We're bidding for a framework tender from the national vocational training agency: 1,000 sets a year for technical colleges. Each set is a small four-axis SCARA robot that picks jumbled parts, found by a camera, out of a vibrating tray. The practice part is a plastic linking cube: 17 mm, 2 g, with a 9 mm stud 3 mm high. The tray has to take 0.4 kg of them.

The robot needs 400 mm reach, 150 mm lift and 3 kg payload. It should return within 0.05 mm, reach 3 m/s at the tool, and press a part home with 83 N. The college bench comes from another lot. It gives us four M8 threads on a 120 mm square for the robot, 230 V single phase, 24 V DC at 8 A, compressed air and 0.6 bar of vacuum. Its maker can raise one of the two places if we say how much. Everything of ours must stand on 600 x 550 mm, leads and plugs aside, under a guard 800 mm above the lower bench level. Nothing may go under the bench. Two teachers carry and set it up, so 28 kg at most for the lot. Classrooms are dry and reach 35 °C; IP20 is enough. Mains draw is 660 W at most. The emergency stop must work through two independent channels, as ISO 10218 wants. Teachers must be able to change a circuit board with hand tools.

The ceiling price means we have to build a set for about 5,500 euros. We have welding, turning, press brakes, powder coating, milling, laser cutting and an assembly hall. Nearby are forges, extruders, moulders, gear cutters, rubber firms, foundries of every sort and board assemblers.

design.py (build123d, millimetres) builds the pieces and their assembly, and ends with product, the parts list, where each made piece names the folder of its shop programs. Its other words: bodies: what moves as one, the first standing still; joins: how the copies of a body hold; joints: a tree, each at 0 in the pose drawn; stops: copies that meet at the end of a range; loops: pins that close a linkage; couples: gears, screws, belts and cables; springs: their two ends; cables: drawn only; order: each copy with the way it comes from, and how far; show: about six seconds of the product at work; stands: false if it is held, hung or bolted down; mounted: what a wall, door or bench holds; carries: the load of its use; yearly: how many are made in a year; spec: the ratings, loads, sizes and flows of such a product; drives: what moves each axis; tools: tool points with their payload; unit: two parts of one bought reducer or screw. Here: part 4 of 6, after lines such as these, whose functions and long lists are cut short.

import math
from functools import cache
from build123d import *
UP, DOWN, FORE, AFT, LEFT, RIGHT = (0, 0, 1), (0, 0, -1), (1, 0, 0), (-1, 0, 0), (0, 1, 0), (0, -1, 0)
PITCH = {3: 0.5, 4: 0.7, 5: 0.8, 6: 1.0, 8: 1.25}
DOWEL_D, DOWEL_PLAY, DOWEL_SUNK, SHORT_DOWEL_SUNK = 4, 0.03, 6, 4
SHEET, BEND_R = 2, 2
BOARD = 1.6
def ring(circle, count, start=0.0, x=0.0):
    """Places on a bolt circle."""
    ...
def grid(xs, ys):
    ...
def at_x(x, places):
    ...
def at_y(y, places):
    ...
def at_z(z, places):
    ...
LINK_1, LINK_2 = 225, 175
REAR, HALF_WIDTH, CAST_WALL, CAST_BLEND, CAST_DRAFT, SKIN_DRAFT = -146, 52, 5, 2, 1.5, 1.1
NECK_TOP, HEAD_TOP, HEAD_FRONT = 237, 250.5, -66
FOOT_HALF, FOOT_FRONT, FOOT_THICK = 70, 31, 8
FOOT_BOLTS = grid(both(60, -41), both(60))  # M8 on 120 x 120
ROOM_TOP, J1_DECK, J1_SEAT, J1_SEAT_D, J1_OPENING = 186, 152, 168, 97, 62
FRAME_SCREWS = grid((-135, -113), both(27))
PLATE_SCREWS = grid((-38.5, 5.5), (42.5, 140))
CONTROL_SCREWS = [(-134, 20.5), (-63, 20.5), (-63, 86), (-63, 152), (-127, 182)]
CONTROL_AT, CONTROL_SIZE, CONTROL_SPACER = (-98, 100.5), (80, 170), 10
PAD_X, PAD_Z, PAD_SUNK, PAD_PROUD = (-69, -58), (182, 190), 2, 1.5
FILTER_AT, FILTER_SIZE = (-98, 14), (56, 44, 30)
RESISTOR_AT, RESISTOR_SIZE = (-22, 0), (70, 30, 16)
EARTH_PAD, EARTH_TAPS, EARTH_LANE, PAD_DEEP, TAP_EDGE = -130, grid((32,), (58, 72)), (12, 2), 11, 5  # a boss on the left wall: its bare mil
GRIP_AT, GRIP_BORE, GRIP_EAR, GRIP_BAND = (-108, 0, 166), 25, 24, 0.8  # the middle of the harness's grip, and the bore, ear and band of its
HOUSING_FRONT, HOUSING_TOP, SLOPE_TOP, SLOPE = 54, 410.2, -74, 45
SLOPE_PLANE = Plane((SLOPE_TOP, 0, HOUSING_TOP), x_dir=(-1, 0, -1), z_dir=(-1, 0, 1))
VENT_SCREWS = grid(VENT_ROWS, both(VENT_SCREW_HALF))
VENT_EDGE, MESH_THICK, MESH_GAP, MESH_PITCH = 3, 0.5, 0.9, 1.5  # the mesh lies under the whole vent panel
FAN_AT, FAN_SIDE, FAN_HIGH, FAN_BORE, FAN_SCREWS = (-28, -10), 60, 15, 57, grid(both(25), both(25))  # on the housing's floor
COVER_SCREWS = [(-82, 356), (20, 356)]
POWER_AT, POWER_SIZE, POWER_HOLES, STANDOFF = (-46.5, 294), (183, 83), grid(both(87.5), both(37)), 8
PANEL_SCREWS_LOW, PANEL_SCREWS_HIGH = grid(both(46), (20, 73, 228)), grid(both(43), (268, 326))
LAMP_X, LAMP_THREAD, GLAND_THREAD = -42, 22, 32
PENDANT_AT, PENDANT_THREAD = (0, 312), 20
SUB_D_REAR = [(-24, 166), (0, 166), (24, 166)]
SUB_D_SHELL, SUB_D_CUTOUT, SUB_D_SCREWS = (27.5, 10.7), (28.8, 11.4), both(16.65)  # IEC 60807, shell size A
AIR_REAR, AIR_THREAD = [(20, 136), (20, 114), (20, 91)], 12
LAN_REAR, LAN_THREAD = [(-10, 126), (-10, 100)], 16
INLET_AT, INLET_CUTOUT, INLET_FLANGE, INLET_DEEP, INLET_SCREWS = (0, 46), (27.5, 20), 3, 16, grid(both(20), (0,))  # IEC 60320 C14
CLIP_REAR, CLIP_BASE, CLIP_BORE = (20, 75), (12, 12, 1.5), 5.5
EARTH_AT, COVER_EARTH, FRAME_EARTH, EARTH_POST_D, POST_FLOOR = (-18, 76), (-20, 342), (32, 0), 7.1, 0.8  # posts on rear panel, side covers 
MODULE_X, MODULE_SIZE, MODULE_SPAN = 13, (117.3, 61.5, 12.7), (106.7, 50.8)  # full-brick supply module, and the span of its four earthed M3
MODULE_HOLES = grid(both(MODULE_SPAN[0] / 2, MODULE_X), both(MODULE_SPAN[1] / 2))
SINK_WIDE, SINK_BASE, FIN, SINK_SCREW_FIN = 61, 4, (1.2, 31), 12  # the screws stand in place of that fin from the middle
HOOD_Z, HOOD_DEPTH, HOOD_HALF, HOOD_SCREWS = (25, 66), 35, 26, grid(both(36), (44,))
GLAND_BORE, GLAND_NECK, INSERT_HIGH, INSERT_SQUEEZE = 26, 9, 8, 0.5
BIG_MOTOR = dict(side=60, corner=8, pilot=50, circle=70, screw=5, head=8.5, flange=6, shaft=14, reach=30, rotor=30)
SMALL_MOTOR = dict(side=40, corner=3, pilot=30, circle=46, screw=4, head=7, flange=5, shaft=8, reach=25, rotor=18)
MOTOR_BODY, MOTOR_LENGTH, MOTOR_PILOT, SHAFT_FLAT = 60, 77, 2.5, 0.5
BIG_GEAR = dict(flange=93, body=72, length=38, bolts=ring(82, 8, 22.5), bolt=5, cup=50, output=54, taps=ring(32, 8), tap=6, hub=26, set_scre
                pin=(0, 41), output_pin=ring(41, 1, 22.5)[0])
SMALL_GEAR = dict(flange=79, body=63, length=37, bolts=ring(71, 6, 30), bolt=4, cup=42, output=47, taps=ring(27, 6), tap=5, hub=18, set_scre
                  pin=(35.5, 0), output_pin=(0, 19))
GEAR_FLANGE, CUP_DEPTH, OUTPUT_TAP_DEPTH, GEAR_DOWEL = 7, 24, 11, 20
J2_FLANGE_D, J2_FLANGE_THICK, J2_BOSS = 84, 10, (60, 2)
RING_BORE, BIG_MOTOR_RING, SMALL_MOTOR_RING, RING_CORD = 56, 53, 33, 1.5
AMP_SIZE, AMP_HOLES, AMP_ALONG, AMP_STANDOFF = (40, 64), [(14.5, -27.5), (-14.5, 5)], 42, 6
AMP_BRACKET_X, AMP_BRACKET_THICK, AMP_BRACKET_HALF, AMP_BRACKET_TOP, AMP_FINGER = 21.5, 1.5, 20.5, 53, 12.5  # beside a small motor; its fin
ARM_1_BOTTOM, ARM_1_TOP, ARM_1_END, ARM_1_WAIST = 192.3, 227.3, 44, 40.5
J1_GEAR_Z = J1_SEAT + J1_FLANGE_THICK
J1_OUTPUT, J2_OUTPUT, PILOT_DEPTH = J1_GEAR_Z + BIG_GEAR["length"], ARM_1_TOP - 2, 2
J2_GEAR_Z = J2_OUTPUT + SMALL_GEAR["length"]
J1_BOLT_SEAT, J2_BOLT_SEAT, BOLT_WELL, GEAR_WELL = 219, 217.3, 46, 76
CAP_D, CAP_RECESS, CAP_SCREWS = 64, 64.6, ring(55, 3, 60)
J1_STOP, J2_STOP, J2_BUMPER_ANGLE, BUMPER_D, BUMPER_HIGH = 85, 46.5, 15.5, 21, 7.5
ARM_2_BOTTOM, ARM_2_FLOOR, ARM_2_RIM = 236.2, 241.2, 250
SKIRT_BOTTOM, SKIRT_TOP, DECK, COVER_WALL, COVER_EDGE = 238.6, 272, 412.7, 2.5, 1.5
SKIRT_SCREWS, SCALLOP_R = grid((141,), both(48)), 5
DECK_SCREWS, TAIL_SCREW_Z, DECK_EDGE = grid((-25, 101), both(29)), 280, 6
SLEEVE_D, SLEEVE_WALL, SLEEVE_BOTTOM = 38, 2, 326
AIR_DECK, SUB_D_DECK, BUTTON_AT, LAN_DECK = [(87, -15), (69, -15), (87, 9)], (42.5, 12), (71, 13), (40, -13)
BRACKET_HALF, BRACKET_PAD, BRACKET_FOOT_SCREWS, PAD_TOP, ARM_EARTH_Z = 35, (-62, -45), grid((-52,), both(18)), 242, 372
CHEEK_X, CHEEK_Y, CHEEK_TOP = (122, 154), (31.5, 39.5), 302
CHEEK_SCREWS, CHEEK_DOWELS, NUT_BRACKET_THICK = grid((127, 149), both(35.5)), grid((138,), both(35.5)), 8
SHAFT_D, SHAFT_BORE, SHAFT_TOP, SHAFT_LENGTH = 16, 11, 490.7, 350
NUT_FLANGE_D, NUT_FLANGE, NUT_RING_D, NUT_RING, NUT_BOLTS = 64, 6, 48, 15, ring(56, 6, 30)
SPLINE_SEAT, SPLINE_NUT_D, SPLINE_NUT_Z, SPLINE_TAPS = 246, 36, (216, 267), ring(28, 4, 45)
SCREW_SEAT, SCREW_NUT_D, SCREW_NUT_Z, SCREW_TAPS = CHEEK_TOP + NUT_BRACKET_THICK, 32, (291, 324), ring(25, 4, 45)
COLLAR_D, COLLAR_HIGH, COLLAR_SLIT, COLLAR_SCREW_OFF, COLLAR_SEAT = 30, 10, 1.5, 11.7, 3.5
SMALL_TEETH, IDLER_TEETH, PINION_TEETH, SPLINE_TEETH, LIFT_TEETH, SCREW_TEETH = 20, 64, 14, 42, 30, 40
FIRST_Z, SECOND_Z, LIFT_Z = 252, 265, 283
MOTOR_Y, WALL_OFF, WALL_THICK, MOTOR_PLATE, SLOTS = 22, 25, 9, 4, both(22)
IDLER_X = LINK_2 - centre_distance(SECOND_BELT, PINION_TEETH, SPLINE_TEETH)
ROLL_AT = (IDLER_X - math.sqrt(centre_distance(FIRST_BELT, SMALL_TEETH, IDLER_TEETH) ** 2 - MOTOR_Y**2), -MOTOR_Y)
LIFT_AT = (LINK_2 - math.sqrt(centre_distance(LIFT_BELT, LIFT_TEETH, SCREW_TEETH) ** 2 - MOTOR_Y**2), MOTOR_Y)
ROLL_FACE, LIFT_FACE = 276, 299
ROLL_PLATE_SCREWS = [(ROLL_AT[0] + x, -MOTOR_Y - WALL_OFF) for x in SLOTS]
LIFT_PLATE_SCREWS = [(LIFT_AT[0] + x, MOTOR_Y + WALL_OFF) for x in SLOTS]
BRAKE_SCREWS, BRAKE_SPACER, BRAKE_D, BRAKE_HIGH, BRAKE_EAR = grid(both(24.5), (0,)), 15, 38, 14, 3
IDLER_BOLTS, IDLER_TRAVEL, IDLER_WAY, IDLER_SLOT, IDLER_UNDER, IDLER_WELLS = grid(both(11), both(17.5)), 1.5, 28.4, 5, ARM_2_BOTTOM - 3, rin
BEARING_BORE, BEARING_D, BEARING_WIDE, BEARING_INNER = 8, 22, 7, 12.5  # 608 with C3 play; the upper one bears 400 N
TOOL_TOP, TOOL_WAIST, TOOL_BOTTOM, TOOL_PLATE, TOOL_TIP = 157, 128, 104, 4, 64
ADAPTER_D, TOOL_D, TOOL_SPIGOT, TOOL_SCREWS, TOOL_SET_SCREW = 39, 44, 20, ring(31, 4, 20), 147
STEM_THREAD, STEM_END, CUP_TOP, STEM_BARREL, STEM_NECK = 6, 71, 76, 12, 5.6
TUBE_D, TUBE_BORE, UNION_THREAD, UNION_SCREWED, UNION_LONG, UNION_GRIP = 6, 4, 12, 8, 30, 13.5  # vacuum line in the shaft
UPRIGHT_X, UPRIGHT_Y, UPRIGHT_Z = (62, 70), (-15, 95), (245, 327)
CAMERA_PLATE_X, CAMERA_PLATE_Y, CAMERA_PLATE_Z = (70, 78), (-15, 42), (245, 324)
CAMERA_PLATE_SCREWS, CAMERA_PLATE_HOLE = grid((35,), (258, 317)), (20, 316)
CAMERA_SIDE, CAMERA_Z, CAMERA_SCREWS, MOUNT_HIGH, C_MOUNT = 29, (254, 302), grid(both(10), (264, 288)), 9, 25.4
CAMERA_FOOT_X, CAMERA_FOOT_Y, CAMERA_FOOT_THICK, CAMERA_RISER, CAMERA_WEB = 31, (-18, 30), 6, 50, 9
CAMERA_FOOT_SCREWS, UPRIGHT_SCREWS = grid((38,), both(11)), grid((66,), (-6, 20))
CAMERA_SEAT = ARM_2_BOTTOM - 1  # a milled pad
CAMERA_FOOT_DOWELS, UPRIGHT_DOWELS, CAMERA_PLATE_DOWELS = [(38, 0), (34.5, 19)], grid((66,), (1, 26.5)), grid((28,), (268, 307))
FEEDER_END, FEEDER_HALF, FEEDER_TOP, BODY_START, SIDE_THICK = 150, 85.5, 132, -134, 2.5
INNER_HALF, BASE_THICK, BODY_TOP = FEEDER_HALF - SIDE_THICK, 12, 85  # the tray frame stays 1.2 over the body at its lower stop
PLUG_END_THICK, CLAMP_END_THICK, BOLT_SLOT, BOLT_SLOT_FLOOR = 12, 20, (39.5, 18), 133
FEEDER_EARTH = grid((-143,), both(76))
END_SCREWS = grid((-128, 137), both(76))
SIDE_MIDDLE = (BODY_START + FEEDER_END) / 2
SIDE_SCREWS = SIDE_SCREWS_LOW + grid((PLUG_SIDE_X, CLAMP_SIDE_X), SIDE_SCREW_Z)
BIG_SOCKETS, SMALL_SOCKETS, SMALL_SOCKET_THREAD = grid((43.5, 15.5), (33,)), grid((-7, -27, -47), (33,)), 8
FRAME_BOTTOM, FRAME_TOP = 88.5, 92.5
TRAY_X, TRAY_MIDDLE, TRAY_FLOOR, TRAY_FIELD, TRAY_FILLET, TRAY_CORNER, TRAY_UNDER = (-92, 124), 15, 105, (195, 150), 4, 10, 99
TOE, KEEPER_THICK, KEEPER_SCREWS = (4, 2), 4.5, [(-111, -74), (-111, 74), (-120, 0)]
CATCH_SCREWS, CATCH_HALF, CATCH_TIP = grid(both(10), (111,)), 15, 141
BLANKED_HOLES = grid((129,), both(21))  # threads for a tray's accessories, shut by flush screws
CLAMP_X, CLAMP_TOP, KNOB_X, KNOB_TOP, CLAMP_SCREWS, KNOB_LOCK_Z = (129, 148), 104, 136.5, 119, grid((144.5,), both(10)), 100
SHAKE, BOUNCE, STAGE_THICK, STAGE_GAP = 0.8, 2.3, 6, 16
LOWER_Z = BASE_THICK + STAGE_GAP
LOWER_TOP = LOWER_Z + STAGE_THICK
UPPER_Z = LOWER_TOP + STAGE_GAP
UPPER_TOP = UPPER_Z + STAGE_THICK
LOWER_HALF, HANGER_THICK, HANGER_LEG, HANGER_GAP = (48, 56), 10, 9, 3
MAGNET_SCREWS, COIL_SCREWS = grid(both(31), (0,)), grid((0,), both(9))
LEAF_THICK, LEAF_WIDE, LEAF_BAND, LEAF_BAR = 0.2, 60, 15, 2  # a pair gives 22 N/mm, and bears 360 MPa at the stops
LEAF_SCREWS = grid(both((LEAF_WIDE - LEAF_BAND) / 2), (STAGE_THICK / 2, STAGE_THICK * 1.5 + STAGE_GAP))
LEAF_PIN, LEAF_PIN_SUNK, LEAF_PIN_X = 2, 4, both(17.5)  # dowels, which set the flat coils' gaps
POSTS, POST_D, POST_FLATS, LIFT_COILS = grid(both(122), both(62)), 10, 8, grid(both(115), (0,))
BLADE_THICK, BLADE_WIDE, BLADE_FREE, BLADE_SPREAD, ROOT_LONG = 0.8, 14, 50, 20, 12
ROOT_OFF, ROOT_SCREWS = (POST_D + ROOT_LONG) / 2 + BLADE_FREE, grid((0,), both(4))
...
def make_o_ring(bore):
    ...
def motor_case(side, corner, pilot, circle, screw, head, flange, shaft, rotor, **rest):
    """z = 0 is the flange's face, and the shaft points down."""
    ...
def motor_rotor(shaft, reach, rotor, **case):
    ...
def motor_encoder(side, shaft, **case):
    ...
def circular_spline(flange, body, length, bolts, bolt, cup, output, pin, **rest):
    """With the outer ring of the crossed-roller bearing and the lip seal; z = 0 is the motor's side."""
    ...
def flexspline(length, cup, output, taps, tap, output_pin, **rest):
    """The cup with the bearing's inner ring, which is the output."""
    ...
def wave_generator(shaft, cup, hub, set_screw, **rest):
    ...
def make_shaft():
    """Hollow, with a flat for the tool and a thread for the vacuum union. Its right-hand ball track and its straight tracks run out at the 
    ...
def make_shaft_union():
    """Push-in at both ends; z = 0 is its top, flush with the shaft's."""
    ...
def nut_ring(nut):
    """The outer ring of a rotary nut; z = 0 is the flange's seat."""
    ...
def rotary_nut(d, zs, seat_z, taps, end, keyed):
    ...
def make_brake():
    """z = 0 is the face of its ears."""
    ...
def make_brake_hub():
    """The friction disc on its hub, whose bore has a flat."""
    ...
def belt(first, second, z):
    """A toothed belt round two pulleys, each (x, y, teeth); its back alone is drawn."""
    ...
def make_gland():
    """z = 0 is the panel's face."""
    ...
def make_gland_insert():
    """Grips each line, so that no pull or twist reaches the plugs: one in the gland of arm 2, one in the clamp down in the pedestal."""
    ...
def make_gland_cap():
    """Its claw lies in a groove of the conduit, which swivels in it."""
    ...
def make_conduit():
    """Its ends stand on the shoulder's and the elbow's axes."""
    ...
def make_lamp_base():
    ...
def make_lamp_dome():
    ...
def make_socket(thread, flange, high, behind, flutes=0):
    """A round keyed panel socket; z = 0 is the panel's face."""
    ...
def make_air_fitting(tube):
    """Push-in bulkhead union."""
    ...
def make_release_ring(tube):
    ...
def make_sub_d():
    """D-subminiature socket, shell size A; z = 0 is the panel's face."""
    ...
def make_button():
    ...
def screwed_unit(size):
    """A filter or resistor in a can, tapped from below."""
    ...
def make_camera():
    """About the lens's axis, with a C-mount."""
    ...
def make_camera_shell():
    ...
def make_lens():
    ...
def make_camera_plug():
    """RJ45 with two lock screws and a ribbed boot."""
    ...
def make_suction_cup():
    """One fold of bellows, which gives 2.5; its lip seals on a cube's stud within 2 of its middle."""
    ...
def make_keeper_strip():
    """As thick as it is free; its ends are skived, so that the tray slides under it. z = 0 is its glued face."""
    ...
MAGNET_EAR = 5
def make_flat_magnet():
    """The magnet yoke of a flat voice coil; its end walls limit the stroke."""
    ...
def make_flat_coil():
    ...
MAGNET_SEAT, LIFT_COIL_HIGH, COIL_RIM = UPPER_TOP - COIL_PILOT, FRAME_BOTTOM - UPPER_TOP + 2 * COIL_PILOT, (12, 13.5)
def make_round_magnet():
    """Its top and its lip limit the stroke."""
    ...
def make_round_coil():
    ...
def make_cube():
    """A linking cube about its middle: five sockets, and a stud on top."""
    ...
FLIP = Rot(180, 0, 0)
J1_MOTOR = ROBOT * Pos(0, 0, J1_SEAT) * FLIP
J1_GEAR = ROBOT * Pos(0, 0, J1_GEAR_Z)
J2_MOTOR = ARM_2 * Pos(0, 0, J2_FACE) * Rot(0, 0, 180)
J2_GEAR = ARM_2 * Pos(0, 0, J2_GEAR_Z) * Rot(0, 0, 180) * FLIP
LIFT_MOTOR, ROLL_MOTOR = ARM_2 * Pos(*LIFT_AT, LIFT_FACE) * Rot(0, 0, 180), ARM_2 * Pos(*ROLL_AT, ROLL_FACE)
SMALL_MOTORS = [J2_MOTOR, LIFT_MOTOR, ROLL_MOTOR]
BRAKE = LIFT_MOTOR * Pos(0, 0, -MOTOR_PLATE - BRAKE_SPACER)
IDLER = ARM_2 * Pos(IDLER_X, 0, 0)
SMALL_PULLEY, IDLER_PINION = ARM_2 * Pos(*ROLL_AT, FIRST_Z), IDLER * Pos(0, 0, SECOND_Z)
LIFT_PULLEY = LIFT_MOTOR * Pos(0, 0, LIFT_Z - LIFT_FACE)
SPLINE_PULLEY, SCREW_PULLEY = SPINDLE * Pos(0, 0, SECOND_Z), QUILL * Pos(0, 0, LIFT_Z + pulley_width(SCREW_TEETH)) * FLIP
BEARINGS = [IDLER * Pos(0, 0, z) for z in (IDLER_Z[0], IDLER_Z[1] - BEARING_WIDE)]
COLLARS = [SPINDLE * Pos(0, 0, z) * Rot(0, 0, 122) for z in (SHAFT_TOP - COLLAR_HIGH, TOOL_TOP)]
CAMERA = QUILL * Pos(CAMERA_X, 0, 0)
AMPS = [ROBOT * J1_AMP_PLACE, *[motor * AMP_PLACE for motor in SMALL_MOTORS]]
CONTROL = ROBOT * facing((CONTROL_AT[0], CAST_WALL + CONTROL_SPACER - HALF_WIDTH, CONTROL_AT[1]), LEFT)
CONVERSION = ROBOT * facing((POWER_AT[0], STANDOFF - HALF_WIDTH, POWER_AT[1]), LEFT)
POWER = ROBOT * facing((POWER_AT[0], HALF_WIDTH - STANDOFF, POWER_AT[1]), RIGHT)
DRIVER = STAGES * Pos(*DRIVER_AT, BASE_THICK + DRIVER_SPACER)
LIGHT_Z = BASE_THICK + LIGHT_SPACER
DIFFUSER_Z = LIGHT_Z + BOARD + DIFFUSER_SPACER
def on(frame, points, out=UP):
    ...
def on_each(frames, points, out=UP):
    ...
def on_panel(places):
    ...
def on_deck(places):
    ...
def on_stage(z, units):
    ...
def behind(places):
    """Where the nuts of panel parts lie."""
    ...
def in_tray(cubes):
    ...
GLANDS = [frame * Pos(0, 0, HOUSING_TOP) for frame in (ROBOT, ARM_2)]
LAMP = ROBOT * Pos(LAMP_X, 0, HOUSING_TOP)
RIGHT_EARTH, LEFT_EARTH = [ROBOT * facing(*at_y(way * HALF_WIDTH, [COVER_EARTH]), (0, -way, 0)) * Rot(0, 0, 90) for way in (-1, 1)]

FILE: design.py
SLOPE_IN, TAIL_IN = tuple(-Vector(SLOPE_OUT)), tuple(-Vector(TAIL_OUT))
EARTH_POSTS = [*on(ROBOT, at_x(PANEL_FACE, [EARTH_AT]), FORE), RIGHT_EARTH, *on(ROBOT, at_z(NECK_TOP, [FRAME_EARTH])), LEFT_EARTH, ARM_2 * facing(ARM_EARTH, TAIL_IN) * Rot(0, 0, 90)]
EARTH_SEATS = on_each(EARTH_POSTS, [(0, 0, STANDOFF)]) + [at * Rot(0, 0, 270) for at in on(ROBOT, at_x(EARTH_PAD, EARTH_TAPS), AFT)]
EARTH_LUGS = on_each(EARTH_SEATS, [(0, 0, LOCK_WASHER[2])])
MODULE = CONVERSION * Pos(0, 0, BOARD)
SINK = MODULE * Pos(0, 0, MODULE_SIZE[2])
GRIP, GLAND_MOUTH = ROBOT * Pos(*GRIP_AT), HOUSING_TOP - GLAND_NECK
INSERTS = [GRIP * Pos(0, 0, -INSERT_HIGH / 2), ARM_2 * Pos(0, 0, GLAND_MOUTH + INSERT_HIGH) * Rot(0, 180, 0)]  # their lanes are in line with the arm stretched
VENT = ROBOT * SLOPE_PLANE.location
SMALL_CLINCHES = [*on(ROBOT, at_y(2 * SHEET - HALF_WIDTH, COVER_SCREWS), LEFT), *on(ROBOT, at_y(HALF_WIDTH - 2 * SHEET, COVER_SCREWS), RIGHT),
                  *on(ROBOT, [on_slope(*p, -SHEET) for p in VENT_SCREWS], SLOPE_IN), *on(ROBOT, at_x(REAR, HOOD_SCREWS), FORE)]
CLINCHES = [*on(ARM_2, at_z(PAD_TOP + SHEET, BRACKET_FOOT_SCREWS)), *on(ARM_2, at_z(HOUSING_TOP - SHEET, DECK_SCREWS), DOWN),
            *on(ARM_2, [Vector(TAIL_SCREW) + Vector(TAIL_IN) * (BRACKET_OFF * math.cos(TAIL_LEAN) + SHEET)], TAIL_IN), *on(ROBOT, at_x(REAR + SHEET, PANEL_SCREWS_HIGH), FORE)]
WIDE_AIR, NARROW_AIR = on_panel(AIR_REAR[:2]) + on_deck(AIR_DECK[:2]), on_panel(AIR_REAR[2:]) + on_deck(AIR_DECK[2:])
LANS = on_panel(LAN_REAR) + on_deck([LAN_DECK])
SUB_DS = [at * Rot(0, 0, 90) for at in on_panel(SUB_D_REAR)] + on_deck([SUB_D_DECK])
STANDOFFS = on(ROBOT, at_y(-HALF_WIDTH, J1_AMP_POSTS + POWER_POSTS), LEFT) + on(ROBOT, at_y(HALF_WIDTH, POWER_POSTS), RIGHT)
INLET, FAN = on_panel([INLET_AT])[0], ROBOT * Pos(*FAN_AT, NECK_TOP + SHEET)
INLET_NUTS = [INLET * Pos(x, y, -SHEET - INLET_FLANGE) * FLIP for x, y in INLET_SCREWS]
# The leads that pass the belts are held on the motors' flanks
CLIPS = [*on_panel([CLIP_REAR]), *on(ROLL_MOTOR, at_y(-SMALL_MOTOR["side"] / 2, [(0, 22), (0, 53)]), RIGHT), *on(LIFT_MOTOR, at_y(-SMALL_MOTOR["side"] / 2, [(0, 30)]), RIGHT)]
DOWELS = [*on(ARM_2, at_z(CHEEK_TOP - DOWEL_SUNK, CHEEK_DOWELS)), *on(ARM_1, at_z(J1_OUTPUT - DOWEL_SUNK, [BIG_GEAR["output_pin"]]) + at_z(J2_OUTPUT - DOWEL_SUNK, J2_OUTPUT_PIN))]
GEAR_DOWELS = [*on(ROBOT, at_z(J1_SEAT - DOWEL_SUNK, [BIG_GEAR["pin"]])), *on(ARM_2, at_z(J2_SEAT - DOWEL_SUNK, J2_PIN))]
CAMERA_DOWELS = [*on(QUILL, at_z(CAMERA_SEAT - SHORT_DOWEL_SUNK, CAMERA_FOOT_DOWELS) + at_z(UPRIGHT_Z[0] - SHORT_DOWEL_SUNK, UPRIGHT_DOWELS)),
                 *on(QUILL, at_x(UPRIGHT_X[1] - SHORT_DOWEL_SUNK, CAMERA_PLATE_DOWELS), FORE)]
FLAT_COILS = on_stage(BASE_THICK, [(0, 0, 0)]) + on_stage(LOWER_TOP, [(0, 0, 90)])
LEAVES = [STAGES * Rot(0, 0, turn) * facing((reach, 0, LOWER_Z), FORE) for reach, turns in zip(LOWER_HALF, ((0, 180), (90, 270))) for turn in turns]
LEAF_BARS = on_each(LEAVES, [(0, y, LEAF_THICK) for _, y in LEAF_SCREWS[:2]])
LEAF_DOWELS = on_each(LEAF_BARS, [(x, 0, -LEAF_THICK - LEAF_PIN_SUNK) for x in LEAF_PIN_X])
BLADE_ROOTS = [(x, y, 0 if x > 0 else 180) for x, y in ROOTS]
LOW_BLADE = UPPER_TOP - BLADE_SPREAD - BLADE_THICK
BLADES = on_stage(UPPER_TOP, BLADE_ROOTS) + on_stage(LOW_BLADE, BLADE_ROOTS)
ROOT_PLATES = on(STAGES, at_z(POST_BOTTOM, ROOTS)) + on(STAGES, at_z(LOW_BLADE, ROOTS), DOWN)
WASHER_M8, WASHER_M4 = (16, 8.4, 1.6), (9, 4.3, 0.8)
CAP, BUTTON, PAN, SUNK, SET, SUNK_CROSS, JACK = "ISO4762", "ISO7380", "ISO7045", "ISO10642", "ISO4026", "cross", "jack"


def set_on_flat(shaft, length, z):
    return [(shaft / 2 - SHAFT_FLAT + length, 0, z)]


# The screws of the drives, the arms, the tool and the feeder are set with medium thread locker
SCREWS = {  # standard, size, length, places
    "Foot bolt": (CAP, 8, 20, on(ROBOT, at_z(FOOT_THICK + WASHER_M8[2], FOOT_BOLTS))),
    "Shoulder motor screw": (CAP, 5, 12, on(J1_MOTOR, at_z(BIG_MOTOR["flange"], ring(BIG_MOTOR["circle"], 4, 45)))),
    "Shoulder cam screw": (SET, 4, 6, on(J1_GEAR, set_on_flat(BIG_MOTOR["shaft"], 6, BIG_GEAR["set_screw"]), FORE)),
    "Shoulder gear screw": (CAP, 5, 25, on(J1_GEAR, at_z(GEAR_FLANGE, BIG_GEAR["bolts"]))),
    "Shoulder output screw": (CAP, 6, 16, on(ARM_1, at_z(J1_BOLT_SEAT, BIG_GEAR["taps"]))),
    "Cap screw": (SUNK, 3, 8, on(ARM_1, at_z(ARM_1_TOP, CAP_SCREWS))),
    "Stop bolt": (CAP, 8, 12, on(ARM_1, [(J1_STOP, 0, ARM_1_BOTTOM)], DOWN) + on(ARM_1, [(LINK_1 - J2_STOP, 0, ARM_1_TOP)])),
    "Elbow output screw": (CAP, 5, 16, on(ARM_1, at_z(J2_BOLT_SEAT, J2_OUTPUT_BOLTS), DOWN)),
    "Elbow motor screw": (CAP, 4, 10, on(J2_MOTOR, at_z(SMALL_MOTOR["flange"], MOTOR_HOLES[2:]))),
    "Elbow cam screw": (SET, 4, 5, on(J2_GEAR, set_on_flat(SMALL_MOTOR["shaft"], 5, SMALL_GEAR["set_screw"]), FORE)),
    "Elbow gear screw": (CAP, 4, 25, on(ARM_2, at_z(J2_FACE - J2_BOSS[1], SMALL_GEAR["bolts"]))),
    "Bumper screw": (CAP, 8, 12, on(ARM_2, at_z(ARM_2_BOTTOM, BUMPERS), DOWN)),
    "Spline nut screw": (CAP, 4, 12, on(QUILL, at_z(SPLINE_SEAT + NUT_FLANGE, NUT_BOLTS))),
    "Screw nut screw": (CAP, 4, 14, on(QUILL, at_z(SCREW_SEAT + NUT_FLANGE, NUT_BOLTS))),
    "Spline pulley screw": (CAP, 3, 10, on(SPLINE_PULLEY, at_z(NUT_PULLEY_SEAT, SPLINE_TAPS))),
    "Screw pulley screw": (CAP, 3, 10, on(SCREW_PULLEY, at_z(NUT_PULLEY_SEAT, SCREW_TAPS))),
    "Nut bracket screw": (CAP, 4, 16, on(ARM_2, at_z(SCREW_SEAT, CHEEK_SCREWS))),
    "Idler housing screw": (CAP, 4, 16, on(IDLER, at_z(IDLER_UNDER - WASHER_M4[2], IDLER_BOLTS), DOWN)),
    "Idler pulley screw": (SET, 3, 8, on(IDLER, set_on_flat(BEARING_BORE, 8, FIRST_Z + set_screw_at(IDLER_TEETH)), FORE)),
    "Small pulley screw": (SET, 3, 4, on(SMALL_PULLEY, set_on_flat(BEARING_BORE, 4, set_screw_at(SMALL_TEETH)), FORE) + on(IDLER_PINION, set_on_flat(BEARING_BORE, 4, set_screw_at(PINION_TEETH)), FORE)),
    "Lift pulley screw": (SET, 3, 8, on(LIFT_PULLEY, set_on_flat(SMALL_MOTOR["shaft"], 8, set_screw_at(LIFT_TEETH)), FORE)),
    "Belt motor screw": (CAP, 4, 10, on_each(SMALL_MOTORS[1:], at_z(SMALL_MOTOR["flange"], MOTOR_HOLES[2:]))),
    "Amplifier bracket screw": (CAP, 4, 12, on_each(SMALL_MOTORS, at_z(SMALL_MOTOR["flange"] + AMP_BRACKET_THICK, MOTOR_HOLES[:2]))),
    "Motor plate screw": (CAP, 4, 12, on(ARM_2, at_z(LIFT_FACE, LIFT_PLATE_SCREWS) + at_z(ROLL_FACE, ROLL_PLATE_SCREWS))),
    "Brake screw": (CAP, 3, 8, on(BRAKE, at_z(-BRAKE_EAR, BRAKE_SCREWS), DOWN)),
    "Amplifier screw": (PAN, 3, 6, on_each(AMPS, at_z(BOARD, AMP_HOLES))),
    "Harness bracket screw": (SUNK, 4, 10, on(ARM_2, at_z(ARM_2_BOTTOM, BRACKET_FOOT_SCREWS), DOWN)),
    "Skirt screw": (BUTTON, 4, 10, on(ARM_2, at_z(SKIRT_TOP, SKIRT_SCREWS))),
    "Deck screw": (BUTTON, 4, 8, on(ARM_2, at_z(DECK, DECK_SCREWS)) + on(ARM_2, [TAIL_SCREW], TAIL_OUT)),
    "Collar screw": (CAP, 3, 10, on_each(COLLARS, [(COLLAR_SCREW_OFF, COLLAR_SEAT, COLLAR_HIGH / 2)], LEFT)),
    "Tool set screw": (SET, 5, 12, on(SPINDLE, [(SHAFT_D / 2 - 1 + 12, 0, TOOL_SET_SCREW)], FORE)),
    "Tool screw": (CAP, 3, 35, on(SPINDLE, at_z(TOOL_BOTTOM - TOOL_PLATE, TOOL_SCREWS), DOWN)),
    "Camera foot screw": (CAP, 4, 14, on(QUILL, at_z(CAMERA_FOOT_BOTTOM, CAMERA_FOOT_SCREWS) + at_z(UPRIGHT_Z[0] - CAMERA_FOOT_THICK, UPRIGHT_SCREWS), DOWN)),
    "Camera plate screw": (CAP, 5, 16, on(QUILL, at_x(CAMERA_PLATE_X[1], CAMERA_PLATE_SCREWS), FORE)),
    "Camera screw": (SUNK, 3, 12, on(QUILL, at_x(CAMERA_PLATE_X[0], CAMERA_SCREWS), AFT)),
    "Floor screw": (SUNK, 4, 14, on(ROBOT, at_z(0, unit_screws(RESISTOR_AT) + unit_screws(FILTER_AT)), DOWN)),
    "Control board screw": (PAN, 3, 6, on(CONTROL, at_z(BOARD, CONTROL_HOLES))),
    "Pedestal side screw": (SUNK, 3, 10, on(ROBOT, at_y(-HALF_WIDTH, CONTROL_SCREWS), RIGHT)),
    "Access plate screw": (SUNK, 3, 8, on(ROBOT, at_y(-HALF_WIDTH, PLATE_SCREWS), RIGHT)),
    "Frame screw": (CAP, 5, 10, on(ROBOT, at_z(HEAD_TOP + SHEET, FRAME_SCREWS))),
    "Power board screw": (PAN, 3, 6, on_each([CONVERSION, POWER], at_z(BOARD, POWER_HOLES))),
    "Side cover screw": (SUNK_CROSS, 3, 6, on(ROBOT, at_y(-HALF_WIDTH, COVER_SCREWS), RIGHT) + on(ROBOT, at_y(HALF_WIDTH, COVER_SCREWS), LEFT)),
    "Rear panel screw": (PAN, 4, 8, on_panel(PANEL_SCREWS_LOW + PANEL_SCREWS_HIGH)),
    "Earth screw": (PAN, 4, 8, on_each(EARTH_LUGS, [(0, 0, LUG_THICK)])),
    "Heat sink screw": (PAN, 3, 10, on(SINK, at_z(SINK_BASE, MODULE_HOLES))),
    "Heat sink foot screw": (PAN, 3, 6, on(CONVERSION, at_z(0, MODULE_HOLES), DOWN)),
    "Harness clamp screw": (PAN, 4, 10, on(ROBOT, at_x(GRIP_PAD - 2 * GRIP_BAND, GRIP_TAP), AFT)),
    "Vent screw": (BUTTON, 3, 8, on(VENT, at_z(MESH_THICK + SHEET, VENT_SCREWS))),
    "Fan screw": (SUNK, 3, 8, on(FAN, at_z(-SHEET, FAN_SCREWS), DOWN)),
    "Inlet screw": (PAN, 3, 10, on(INLET, at_z(0, INLET_SCREWS))),
    "Hood screw": (PAN, 3, 6, on(ROBOT, at_x(PANEL_FACE - SHEET, HOOD_SCREWS), AFT)),
    "Socket screw": (JACK, 3, 6.4, on_each(SUB_DS, at_z(1, grid(SUB_D_SCREWS, (0,))))),
    "Feeder earth screw": (BUTTON, 4, 6, on(FEEDER, at_z(BASE_THICK, FEEDER_EARTH))),
    "End block screw": (SUNK, 4, 18, on(FEEDER, at_z(0, END_SCREWS), DOWN)),
    "Feeder side screw": (SUNK, 3, 8, on(FEEDER, at_y(-FEEDER_HALF, SIDE_SCREWS), RIGHT) + on(FEEDER, at_y(FEEDER_HALF, SIDE_SCREWS), LEFT)),
    "Hanger screw": (SUNK, 4, 18, on(STAGES, at_z(0, HANGER_SCREWS), DOWN)),
    "Flat magnet screw": (CAP, 3, 10, on_each(FLAT_COILS, at_z(MAGNET_EAR, MAGNET_SCREWS))),
    "Flat coil screw": (SUNK, 3, 10, on_each(FLAT_COILS, at_z(STAGE_GAP + STAGE_THICK, COIL_SCREWS))),
    "Leaf screw": (CAP, 3, 8, on_each(LEAF_BARS, [(x, 0, LEAF_BAR) for x, _ in LEAF_SCREWS[::2]])),
    "Upper root screw": (BUTTON, 3, 14, on_each(ROOT_PLATES[:4], at_z(LEAF_BAR, ROOT_SCREWS))),
    "Lower root screw": (BUTTON, 3, 8, on_each(ROOT_PLATES[4:], at_z(LEAF_BAR, ROOT_SCREWS))),
    "Round magnet screw": (CAP, 4, 12, on(STAGES, at_z(UPPER_Z, LIFT_COILS), DOWN)),
    "Post screw": (CAP, 4, 30, on(STAGES, at_z(LOW_BLADE - WASHER_M4[2], POSTS), DOWN)),
    "Tray frame screw": (SUNK, 4, 10, on(STAGES, at_z(FRAME_TOP, POSTS + LIFT_COILS))),
    "Feeder board screw": (PAN, 3, 5, on(DRIVER, at_z(BOARD, DRIVER_HOLES))),
    "Diffuser screw": (PAN, 3, 8, on(STAGES, at_z(DIFFUSER_Z + DIFFUSER[2], LIGHT_POSTS))),
    "Keeper screw": (CAP, 3, 8, on(FEEDER, at_z(FRAME_TOP + KEEPER_THICK, KEEPER_SCREWS))),
    "Clamp block screw": (SUNK, 3, 10, on(FEEDER, at_z(FRAME_BOTTOM, CLAMP_SCREWS), DOWN)),
    "Blanking screw": (SET, 4, 4, on(FEEDER, at_z(FRAME_TOP, BLANKED_HOLES))),
    "Knob lock screw": (SET, 4, 8, on(FEEDER, [(KNOB_X + 2.5 + 8, 0, KNOB_LOCK_Z)], FORE)),
    "Catch screw": (BUTTON, 3, 8, on(FEEDER, at_x(TRAY_X[1] + SHEET, CATCH_SCREWS), FORE)),
}


def copies(places, shape):
    return [at * shape for at in places]


def screws(name):
    *size, places = SCREWS[name]
    return copies(places, make_screw(*size))


if __name__ == "__main__":
    assembly = Compound(children=[
        ROBOT * make_pedestal(),  # Pedestal-1
        *copies([ROBOT * facing((sum(PAD_X) / 2, way * (HALF_WIDTH - PAD_SUNK), sum(PAD_Z) / 2), (0, way, 0)) for way in (-1, 1)], make_stop_pad()),  # Stop pad
        *copies(on(ROBOT, at_z(FOOT_THICK, FOOT_BOLTS)), make_sleeve(*WASHER_M8)),  # Foot washer
        ROBOT * make_access_plate(),  # Access plate-1
        ROBOT * make_upper_frame(),  # Upper frame-1
        ROBOT * make_right_cover(),  # Right cover-1
        ROBOT * make_left_cover(),  # Left cover-1
        ROBOT * make_rear_panel(),  # Rear panel-1
        VENT * Pos(0, 0, MESH_THICK) * make_vent_panel(),  # Vent panel-1
        VENT * make_vent_mesh(),  # Vent mesh-1
        FAN * make_fan(),  # Fan-1
        *copies(CLIPS, make_cable_clip()),  # Cable clip
        ROBOT * make_inlet_hood(),  # Inlet hood-1
        CONTROL * make_control_board(),  # Control board-1
        CONVERSION * make_conversion_board(),  # Conversion board-1
        POWER * make_power_board(),  # Power board-1
        *copies(AMPS, make_amplifier_board()),  # Amplifier board
        *copies(SMALL_MOTORS, make_amplifier_bracket()),  # Amplifier bracket
        *copies(on_each(SMALL_MOTORS, at_x(AMP_BRACKET_X, AMP_ON_MOTOR), FORE), make_sleeve(STANDOFF_HOLE, 3, AMP_STANDOFF)),  # Amplifier standoff
        *copies(STANDOFFS, make_sleeve(STANDOFF_HOLE, 3, STANDOFF)),  # Standoff
        *copies(on(CONTROL, at_z(-CONTROL_SPACER, CONTROL_HOLES)), make_spacer(CONTROL_SPACER, 0)),  # Control spacer
        ROBOT * Pos(*FILTER_AT, FOOT_THICK) * screwed_unit(FILTER_SIZE),  # Mains filter-1
        ROBOT * Pos(*RESISTOR_AT, FOOT_THICK) * screwed_unit(RESISTOR_SIZE),  # Braking resistor-1
        MODULE * make_supply_module(),  # Supply module-1
        SINK * make_heat_sink(),  # Heat sink-1
        *copies(EARTH_POSTS[::2], make_sleeve(EARTH_POST_D, 4, STANDOFF)),  # Earth post
        *copies(EARTH_POSTS[1::2], make_blind_post()),  # Cover earth post
        *copies(EARTH_SEATS, make_sleeve(*LOCK_WASHER)),  # Earth lock washer
        *copies(EARTH_LUGS, make_earth_lug()),  # Earth lug
        *copies(SMALL_CLINCHES, make_clinch_nut(3)),  # Clinch nut M3
        *copies(CLINCHES, make_clinch_nut(4)),  # Clinch nut M4
        *copies(behind(on_each(SUB_DS, at_z(0, grid(SUB_D_SCREWS, (0,))))) + INLET_NUTS, make_nut(3, 5.5, 2.4)),  # Socket nut
        LAMP * make_lamp_base(),  # Lamp holder-1
        LAMP * make_lamp_dome(),  # Lamp dome-1
        *copies(on_panel([PENDANT_AT]), make_socket(PENDANT_THREAD, 26, 15, 10, flutes=12)),  # Pendant socket
        INLET * make_mains_inlet(),  # Mains inlet-1
        *copies(LANS, make_socket(LAN_THREAD, 19, 5, 9)),  # Ethernet socket
        *copies([SUB_DS[0], SUB_DS[3]], make_sub_d()),  # Signal socket
        *copies(SUB_DS[1:3], make_sub_d()),  # IO socket
        *copies(WIDE_AIR, make_air_fitting(6)),  # Wide air fitting
        *copies(WIDE_AIR, make_release_ring(6)),  # Blue release ring
        *copies(NARROW_AIR, make_air_fitting(4)),  # Narrow air fitting

        *copies(NARROW_AIR, make_release_ring(4)),  # White release ring
        *copies(on_deck([BUTTON_AT]), make_button()),  # Brake button
        *copies(GLANDS, make_gland()),  # Gland
        *copies(GLANDS, make_gland_cap()),  # Gland cap
        *copies(INSERTS, make_gland_insert()),  # Gland insert
        GRIP * make_harness_clamp(),  # Harness clamp-1
        *copies(behind(GLANDS), make_nut(GLAND_THREAD, 38, 5)),  # Gland nut
        *copies(behind([LAMP]), make_nut(LAMP_THREAD, 27, 4)),  # Panel nut M22
        *copies(behind(on_panel([PENDANT_AT])), make_nut(PENDANT_THREAD, 24, 4)),  # Panel nut M20
        *copies(behind(LANS), make_nut(LAN_THREAD, 19, 3)),  # Panel nut M16
        *copies(behind(WIDE_AIR + NARROW_AIR + on_deck([BUTTON_AT])), make_nut(AIR_THREAD, 14, 4)),  # Panel nut M12
        ARM_1 * make_conduit(),  # Conduit-1
        J1_MOTOR * motor_case(**BIG_MOTOR),  # Shoulder motor-1
        J1_MOTOR * motor_rotor(**BIG_MOTOR),  # Shoulder rotor-1
        J1_MOTOR * motor_encoder(**BIG_MOTOR),  # Shoulder encoder-1
        ROBOT * Pos(0, 0, J1_SEAT) * make_shoulder_flange(),  # Shoulder flange-1
        *copies([gear * Pos(0, 0, -0.4 * RING_CORD) for gear in (J1_GEAR, J2_GEAR)], make_o_ring(RING_BORE)),  # O-ring
        J1_MOTOR * Pos(0, 0, -0.4 * RING_CORD) * make_o_ring(BIG_MOTOR_RING),  # Shoulder motor O-ring-1
        J2_MOTOR * Pos(0, 0, -0.4 * RING_CORD) * make_o_ring(SMALL_MOTOR_RING),  # Elbow motor O-ring-1
        J1_GEAR * circular_spline(**BIG_GEAR),  # Shoulder circular spline-1
        ARM_1 * Pos(0, 0, J1_GEAR_Z) * flexspline(**BIG_GEAR),  # Shoulder flexspline-1
        J1_GEAR * wave_generator(BIG_MOTOR["shaft"], **BIG_GEAR),  # Shoulder wave generator-1
        ARM_1 * make_arm_1(),  # Arm 1-1
        ARM_1 * Pos(0, 0, ARM_1_TOP - SHEET) * make_arm_cap(),  # Arm cap-1
        ARM_2 * make_chassis(),  # Chassis-1
        ARM_2 * make_arm_cover(),  # Arm cover-1
        ARM_2 * make_harness_bracket(),  # Harness bracket-1
        QUILL * Pos(0, 0, SLEEVE_BOTTOM) * make_turret_sleeve(),  # Turret sleeve-1
        *copies(on(ARM_2, at_z(ARM_2_BOTTOM, BUMPERS), DOWN), make_sleeve(BUMPER_D, CAP_HEAD[8][0] - 0.6, BUMPER_HIGH)),  # Bumper
        *copies(SMALL_MOTORS, motor_case(**SMALL_MOTOR)),  # Arm motor
        *copies(SMALL_MOTORS, motor_rotor(**SMALL_MOTOR)),  # Arm rotor
        *copies(SMALL_MOTORS, motor_encoder(**SMALL_MOTOR)),  # Arm encoder
        J2_MOTOR * FLIP * make_elbow_flange(),  # Elbow flange-1
        J2_GEAR * circular_spline(**SMALL_GEAR),  # Elbow circular spline-1
        ARM_1 * Pos(LINK_1, 0, J2_GEAR_Z) * FLIP * flexspline(**SMALL_GEAR),  # Elbow flexspline-1
        J2_GEAR * wave_generator(SMALL_MOTOR["shaft"], **SMALL_GEAR),  # Elbow wave generator-1
        *copies([motor * Pos(0, 0, -MOTOR_PLATE) * Rot(0, 0, 180) for motor in (LIFT_MOTOR, ROLL_MOTOR)], make_motor_plate()),  # Motor plate
        *copies(on(BRAKE, at_z(BRAKE_SPACER, BRAKE_SCREWS), DOWN), make_spacer(BRAKE_SPACER)),  # Brake spacer
        BRAKE * make_brake(),  # Brake-1
        BRAKE * make_brake_hub(),  # Brake disc-1
        LIFT_PULLEY * make_lift_pulley(),  # Lift pulley-1
        LIFT_PULLEY * make_lift_pulley_flange(),  # Lift pulley flange-1
        SMALL_PULLEY * make_small_pulley(),  # Small pulley-1
        SMALL_PULLEY * make_small_pulley_flange(),  # Small pulley flange-1
        IDLER_PINION * make_idler_pinion(),  # Idler pinion-1
        IDLER_PINION * make_idler_pinion_flange(),  # Idler pinion flange-1
        IDLER * Pos(0, 0, FIRST_Z) * make_idler_pulley(),  # Idler pulley-1
        IDLER * make_idler_housing(),  # Idler housing-1
        *copies(on(IDLER, at_z(IDLER_UNDER, IDLER_BOLTS), DOWN), make_sleeve(*WASHER_M4)),  # Idler washer
        IDLER * make_idler_shaft(),  # Idler shaft-1
        *copies(BEARINGS, make_sleeve(BEARING_INNER, BEARING_BORE, BEARING_WIDE)),  # Bearing inner ring
        *copies(BEARINGS, make_sleeve(BEARING_D, BEARING_INNER + 0.1, BEARING_WIDE)),  # Bearing outer ring
        SPLINE_PULLEY * make_spline_pulley(),  # Spline pulley-1
        SCREW_PULLEY * make_screw_pulley(),  # Screw pulley-1
        ARM_2 * belt((*ROLL_AT, SMALL_TEETH), (IDLER_X, 0, IDLER_TEETH), FIRST_Z),  # First roll belt-1
        ARM_2 * belt((IDLER_X, 0, PINION_TEETH), (LINK_2, 0, SPLINE_TEETH), SECOND_Z),  # Second roll belt-1
        ARM_2 * belt((*LIFT_AT, LIFT_TEETH), (LINK_2, 0, SCREW_TEETH), LIFT_Z),  # Lift belt-1
        QUILL * Pos(0, 0, CHEEK_TOP) * make_nut_bracket(),  # Nut bracket-1
        *copies(DOWELS, make_dowel(DOWEL_D, 2 * DOWEL_SUNK)),  # Dowel
        *copies(GEAR_DOWELS, make_dowel(DOWEL_D, GEAR_DOWEL)),  # Gear dowel
        *copies(CAMERA_DOWELS, make_dowel(DOWEL_D, 2 * SHORT_DOWEL_SUNK)),  # Camera dowel
        QUILL * Pos(0, 0, SPLINE_SEAT) * nut_ring(SPLINE_NUT_D),  # Spline nut ring-1
        SPINDLE * Pos(0, 0, SPLINE_SEAT) * rotary_nut(SPLINE_NUT_D, SPLINE_NUT_Z, SPLINE_SEAT, SPLINE_TAPS, UP, True),  # Spline nut-1
        QUILL * Pos(0, 0, SCREW_SEAT) * nut_ring(SCREW_NUT_D),  # Screw nut ring-1
        QUILL * Pos(0, 0, SCREW_SEAT) * rotary_nut(SCREW_NUT_D, SCREW_NUT_Z, SCREW_SEAT, SCREW_TAPS, DOWN, False),  # Screw nut-1
        SPINDLE * make_shaft(),  # Shaft-1
        *copies(COLLARS, make_stop_collar()),  # Stop collar
        SPINDLE * make_tool_adapter(),  # Tool adapter-1
        SPINDLE * make_tool_body(),  # Tool body-1
        SPINDLE * make_tool_plate(),  # Tool plate-1
        SPINDLE * make_suction_stem(),  # Suction stem-1
        SPINDLE * make_suction_cup(),  # Suction cup-1
        SPINDLE * Pos(0, 0, TOOL_BOTTOM) * make_sleeve(TUBE_D, TUBE_BORE, SHAFT_TOP - UNION_LONG + UNION_GRIP - TOOL_BOTTOM),  # Vacuum tube-1
        SPINDLE * Pos(0, 0, SHAFT_TOP) * make_shaft_union(),  # Shaft union-1
        QUILL * make_camera_foot(),  # Camera foot-1
        QUILL * make_camera_upright(),  # Camera upright-1
        QUILL * make_camera_plate(),  # Camera plate-1
        CAMERA * make_camera(),  # Camera-1
        CAMERA * make_camera_shell(),  # Camera shell-1
        CAMERA * make_lens(),  # Lens-1
        CAMERA * make_camera_plug(),  # Camera plug-1
        FEEDER * make_feeder_base(),  # Feeder base-1
        FEEDER * make_plug_end(),  # Plug end-1
        FEEDER * make_clamp_end(),  # Clamp end-1
        *copies([FEEDER, FEEDER * Pos(2 * SIDE_MIDDLE, 0, 0) * Rot(0, 0, 180)], make_feeder_side()),  # Feeder side
        *copies(on(FEEDER, at_x(BODY_START, BIG_SOCKETS), AFT), make_socket(LAN_THREAD, 20, 12, PLUG_END_THICK)),  # Feeder socket
        *copies(on(FEEDER, at_x(BODY_START, SMALL_SOCKETS), AFT), make_socket(SMALL_SOCKET_THREAD, 11, 9, PLUG_END_THICK)),  # Hopper socket
        *copies([STAGES, STAGES * Rot(0, 0, 180)], make_leaf_hanger()),  # Leaf hanger
        *copies(FLAT_COILS, make_flat_magnet()),  # Flat magnet
        *copies(FLAT_COILS, make_flat_coil()),  # Flat coil
        *copies(LEAVES, make_leaf_spring()),  # Leaf spring
        *copies(LEAF_BARS, make_leaf_bar()),  # Leaf bar
        *copies(LEAF_DOWELS, make_dowel(LEAF_PIN, LEAF_PIN_SUNK + LEAF_BAR)),  # Leaf dowel
        STAGES * Pos(0, 0, LOWER_Z) * make_lower_stage(),  # Lower stage-1
        STAGES * Pos(0, 0, UPPER_Z) * make_upper_stage(),  # Upper stage-1
        *copies(on(STAGES, at_z(UPPER_Z - ROOT_HIGH, ROOTS)), make_root_block()),  # Root block
        *copies(BLADES, make_bounce_blade()),  # Bounce blade
        *copies(ROOT_PLATES, make_root_plate()),  # Root plate
        *copies(on(STAGES, at_z(POST_BOTTOM, POSTS)), make_tray_post()),  # Tray post
        *copies(on(STAGES, at_z(UPPER_TOP - BLADE_SPREAD, POSTS)), make_sleeve(POST_D, WASHER_M4[1], BLADE_SPREAD)),  # Post sleeve
        *copies(on(STAGES, at_z(LOW_BLADE, POSTS), DOWN), make_sleeve(*WASHER_M4)),  # Post washer
        *copies(on(STAGES, at_z(MAGNET_SEAT, LIFT_COILS)), make_round_magnet()),  # Round magnet
        *copies(on(STAGES, at_z(MAGNET_SEAT, LIFT_COILS)), make_round_coil()),  # Round coil
        DRIVER * make_feeder_board(),  # Feeder board-1
        *copies(on(STAGES, at_z(BASE_THICK, DRIVER_POSTS)), make_spacer(DRIVER_SPACER)),  # Feeder board spacer
        *copies(on(STAGES, at_z(BASE_THICK, LIGHT_POSTS)), make_spacer(LIGHT_SPACER)),  # Backlight spacer
        STAGES * Pos(0, 0, LIGHT_Z) * make_backlight_board(),  # Backlight board-1
        *copies(on(STAGES, at_z(LIGHT_Z + BOARD, LIGHT_POSTS)), make_spacer(DIFFUSER_SPACER)),  # Diffuser spacer
        STAGES * Pos(0, 0, DIFFUSER_Z) * make_diffuser(),  # Diffuser-1
        FEEDER * make_tray_frame(),  # Tray frame-1
        FEEDER * make_keeper(),  # Keeper-1
        FEEDER * Pos(0, 0, KEEPER_REBATE[1]) * make_keeper_strip(),  # Keeper strip-1
        FEEDER * make_tray(),  # Tray-1
        FEEDER * make_tray_catch(),  # Tray catch-1
        FEEDER * make_clamp_block(),  # Clamp block-1
        FEEDER * Pos(KNOB_X, 0, FRAME_TOP + SHEET) * make_clamp_knob(),  # Clamp knob-1
        *copies(in_tray(RED_CUBES), make_cube()),  # Red cube
        *copies(in_tray(WHITE_CUBES), make_cube()),  # White cube
        *screws("Foot bolt"),  # Foot bolt
        *screws("Shoulder motor screw"),  # Shoulder motor screw
        *screws("Shoulder cam screw"),  # Shoulder cam screw
        *screws("Shoulder gear screw"),  # Shoulder gear screw
        *screws("Shoulder output screw"),  # Shoulder output screw
        *screws("Cap screw"),  # Cap screw
        *screws("Stop bolt"),  # Stop bolt
        *screws("Elbow output screw"),  # Elbow output screw
        *screws("Elbow motor screw"),  # Elbow motor screw
        *screws("Elbow cam screw"),  # Elbow cam screw
        *screws("Elbow gear screw"),  # Elbow gear screw
        *screws("Bumper screw"),  # Bumper screw
        *screws("Spline nut screw"),  # Spline nut screw
        *screws("Screw nut screw"),  # Screw nut screw
        *screws("Spline pulley screw"),  # Spline pulley screw
        *screws("Screw pulley screw"),  # Screw pulley screw
        *screws("Nut bracket screw"),  # Nut bracket screw
        *screws("Idler housing screw"),  # Idler housing screw
        *screws("Idler pulley screw"),  # Idler pulley screw
        *screws("Small pulley screw"),  # Small pulley screw
        *screws("Lift pulley screw"),  # Lift pulley screw
        *screws("Belt motor screw"),  # Belt motor screw
        *screws("Amplifier bracket screw"),  # Amplifier bracket screw
        *screws("Motor plate screw"),  # Motor plate screw
        *screws("Brake screw"),  # Brake screw
        *screws("Amplifier screw"),  # Amplifier screw
        *screws("Harness bracket screw"),  # Harness bracket screw
        *screws("Skirt screw"),  # Skirt screw
        *screws("Deck screw"),  # Deck screw
        *screws("Collar screw"),  # Collar screw
        *screws("Tool set screw"),  # Tool set screw
        *screws("Tool screw"),  # Tool screw
        *screws("Camera foot screw"),  # Camera foot screw
        *screws("Camera plate screw"),  # Camera plate screw
        *screws("Camera screw"),  # Camera screw
        *screws("Floor screw"),  # Floor screw
        *screws("Control board screw"),  # Control board screw
        *screws("Pedestal side screw"),  # Pedestal side screw
        *screws("Access plate screw"),  # Access plate screw
        *screws("Frame screw"),  # Frame screw
        *screws("Power board screw"),  # Power board screw
        *screws("Side cover screw"),  # Side cover screw
        *screws("Rear panel screw"),  # Rear panel screw
        *screws("Earth screw"),  # Earth screw
        *screws("Heat sink screw"),  # Heat sink screw
        *screws("Heat sink foot screw"),  # Heat sink foot screw
        *screws("Harness clamp screw"),  # Harness clamp screw
        *screws("Vent screw"),  # Vent screw
        *screws("Fan screw"),  # Fan screw
        *screws("Inlet screw"),  # Inlet screw
        *screws("Hood screw"),  # Hood screw
        *screws("Socket screw"),  # Socket screw
        *screws("Feeder earth screw"),  # Feeder earth screw
        *screws("End block screw"),  # End block screw
        *screws("Feeder side screw"),  # Feeder side screw
        *screws("Hanger screw"),  # Hanger screw
        *screws("Flat magnet screw"),  # Flat magnet screw
        *screws("Flat coil screw"),  # Flat coil screw
        *screws("Leaf screw"),  # Leaf screw
        *screws("Upper root screw"),  # Upper root screw
        *screws("Lower root screw"),  # Lower root screw
        *screws("Round magnet screw"),  # Round magnet screw
        *screws("Post screw"),  # Post screw
        *screws("Tray frame screw"),  # Tray frame screw
        *screws("Feeder board screw"),  # Feeder board screw
        *screws("Diffuser screw"),  # Diffuser screw
        *screws("Keeper screw"),  # Keeper screw
        *screws("Clamp block screw"),  # Clamp block screw
        *screws("Blanking screw"),  # Blanking screw
        *screws("Knob lock screw"),  # Knob lock screw
        *screws("Catch screw"),  # Catch screw
    ])

# ======== The product


def made(material, finish, **more):
    return dict(material=material, finish=finish, **more)


def bought(name, material, finish, grams, *threads, **more):
    return dict(bought=name, material=material, finish=finish, grams=grams, **({"threads": list(threads)} if threads else {}), **more)


def thread(male, d, pitch, start, way, length):
    return {"male": male, "d": d, "pitch": pitch, "from": list(start), "to": list(Vector(start) + Vector(way) * length)}


def taps(d, points, way, depth):
    return [thread(False, d, PITCH[d], p, way, depth) for p in points]


def panel_thread(d, pitch, length):
    return thread(True, d, pitch, (0, 0, 0), DOWN, length)


def panel_nut(d, pitch, high, grams):
    return bought(f"panel lock nut M{d} x {pitch}", "brass", "nickel", grams, thread(False, d, pitch, (0, 0, 0), UP, high))


def spacer(length, stud=SPACER_STUD):
    deep = min(8, length - 1) if stud else length
    return bought(f"hexagon spacer M3 x {length}", "brass", "nickel", round(0.16 * length + 0.06 * stud, 1), *taps(3, [(0, 0, length)], DOWN, deep), *([panel_thread(3, PITCH[3], stud)] if stud else []))


WHITE, BLACK, BRIGHT = "#f1f1ef paint", "black anodised", "aluminium"
CAST, BAR, PLATE, STEEL, STAINLESS = "aluminium A356", "aluminium 6061-T6", "aluminium 5052-H32", "steel DC01", "stainless steel 303"
MOTOR_200 = "AC servo motor 48 V 200 W, 0.64 N m, 3000 rpm rated and 6000 at most, 60 square, with shaft seal and batteryless absolute encoder"
MOTOR_100 = "AC servo motor 48 V 100 W, 0.32 N m, 3000 rpm rated and 6000 at most, 40 square, with shaft seal and batteryless absolute encoder"
GEAR_20, GEAR_17 = [f"strain wave reducer unit size {size}, 50:1, with crossed-roller bearing, lip seal and dowel holes" for size in (20, 17)]
BALL_SCREW = "ball screw spline 1616 with rotary screw nut and rotary spline nut"
HOLDING_BRAKE, GIGE_CAMERA, LAMP_UNIT = "spring-applied holding brake 24 V 6 W, 0.5 N m", "gigabit Ethernet camera 29 x 29, half-inch sensor, C-mount, PoE 3 W", "LED dome lamp 24 V 0.5 W, orange, M22"
DUCT = "corrugated conduit 32 mm, 440 long, with two swivel cap nuts"
WIDE_UNION, NARROW_UNION = [f"push-in bulkhead union for {d} mm tube" for d in (6, 4)]
FLAT_ACTUATOR, ROUND_ACTUATOR = "flat voice coil actuator 24 V 1.5 A, 12 N", "round voice coil actuator 24 V 1.5 A, 10 N"

MADE = {
    "Pedestal": made(CAST, WHITE), "Arm 1": made(CAST, WHITE), "Chassis": made(CAST, WHITE), **{name: made("ABS", "#f4f4f2 plastic") for name in ("Arm cover", "Turret sleeve")},
    "Access plate": made(PLATE, "#e4e4e2 paint"), "Upper frame": made(STEEL, WHITE), "Right cover": made(STEEL, WHITE), "Left cover": made(STEEL, WHITE),
    "Rear panel": made(STEEL, WHITE), "Vent panel": made(STEEL, WHITE), "Inlet hood": made(STEEL, "#4d524f paint"), "Arm cap": made(STEEL, WHITE),
    "Harness bracket": made(STEEL, WHITE), "Motor plate": made("mild steel S235", "zinc steel"), "Stop pad": made("rubber NBR", "black rubber"),
    "Shoulder flange": made("steel C45", "blackened steel"), "Elbow flange": made(BAR, BRIGHT), "Nut bracket": made(BAR, BRIGHT),
    **{name: made("steel C45", "blackened steel") for name in ("Small pulley", "Idler pinion")}, "Amplifier bracket": made(STEEL, "zinc steel"),
    **{name: made(BAR, BRIGHT) for name in ("Lift pulley", "Idler pulley", "Spline pulley", "Screw pulley", "Small pulley flange", "Idler pinion flange", "Lift pulley flange", "Idler housing")},
    "Idler shaft": made("alloy steel 42CrMo4", "blackened steel"), "Stop collar": made(STAINLESS, "stainless steel"),
    "Tool adapter": made(BAR, "#a9adb1 anodised"), "Tool body": made(BAR, "#a9adb1 anodised"),
    "Tool plate": made(BAR, BLACK, threads=taps(STEM_THREAD, [(0, 0, STEM_SHOULDER)], UP, TOOL_BOTTOM - STEM_SHOULDER)),
    "Suction stem": made("free-cutting steel 11SMnPb30", "blackened steel", threads=[thread(True, STEM_THREAD, PITCH[STEM_THREAD], (0, 0, TOOL_BOTTOM), DOWN, TOOL_BOTTOM - STEM_SHOULDER - 2)]),
    **{name: made(BAR, BRIGHT) for name in ("Camera foot", "Camera upright", "Camera plate")},
    **{name: made("FR4", "green") for name in ("Control board", "Conversion board", "Power board", "Amplifier board", "Feeder board")},
    "Backlight board": made("FR4", "white"),
    "Feeder base": made("mild steel S235", "blackened steel"),  # the mass that the voice coils push against
    **{name: made(BAR, BLACK) for name in ("Plug end", "Clamp end", "Leaf hanger", "Lower stage", "Upper stage", "Tray frame", "Keeper")},
    "Feeder side": made(PLATE, BLACK), "Clamp block": made(BAR, BLACK, threads=taps(5, [(KNOB_X, 0, CLAMP_TOP)], DOWN, CLAMP_TOP - FRAME_TOP - SHEET - 0.5)),
    "Clamp knob": made(STAINLESS, "stainless steel", threads=[thread(True, 5, PITCH[5], (0, 0, 0), UP, KNOB_THREAD)]),
    "Tray": made("acetal (POM)", "#f6f4f2 plastic"), "Tray catch": made("stainless steel 304", "stainless steel"), "Diffuser": made("acrylic", "white plastic"),
    **{name: made(BAR, BRIGHT) for name in ("Tray post", "Root block")}, **{name: made("stainless steel 304", "stainless steel") for name in ("Leaf bar", "Root plate")},
    **{name: made("stainless spring steel 301", "stainless steel", flexible=True) for name in ("Leaf spring", "Bounce blade")},
}
SCREW_FINISH = {"Access plate screw": "blackened steel", "Pedestal side screw": "blackened steel", "Tray frame screw": "blackened steel", "Vent screw": WHITE, "Feeder side screw": "chrome"}
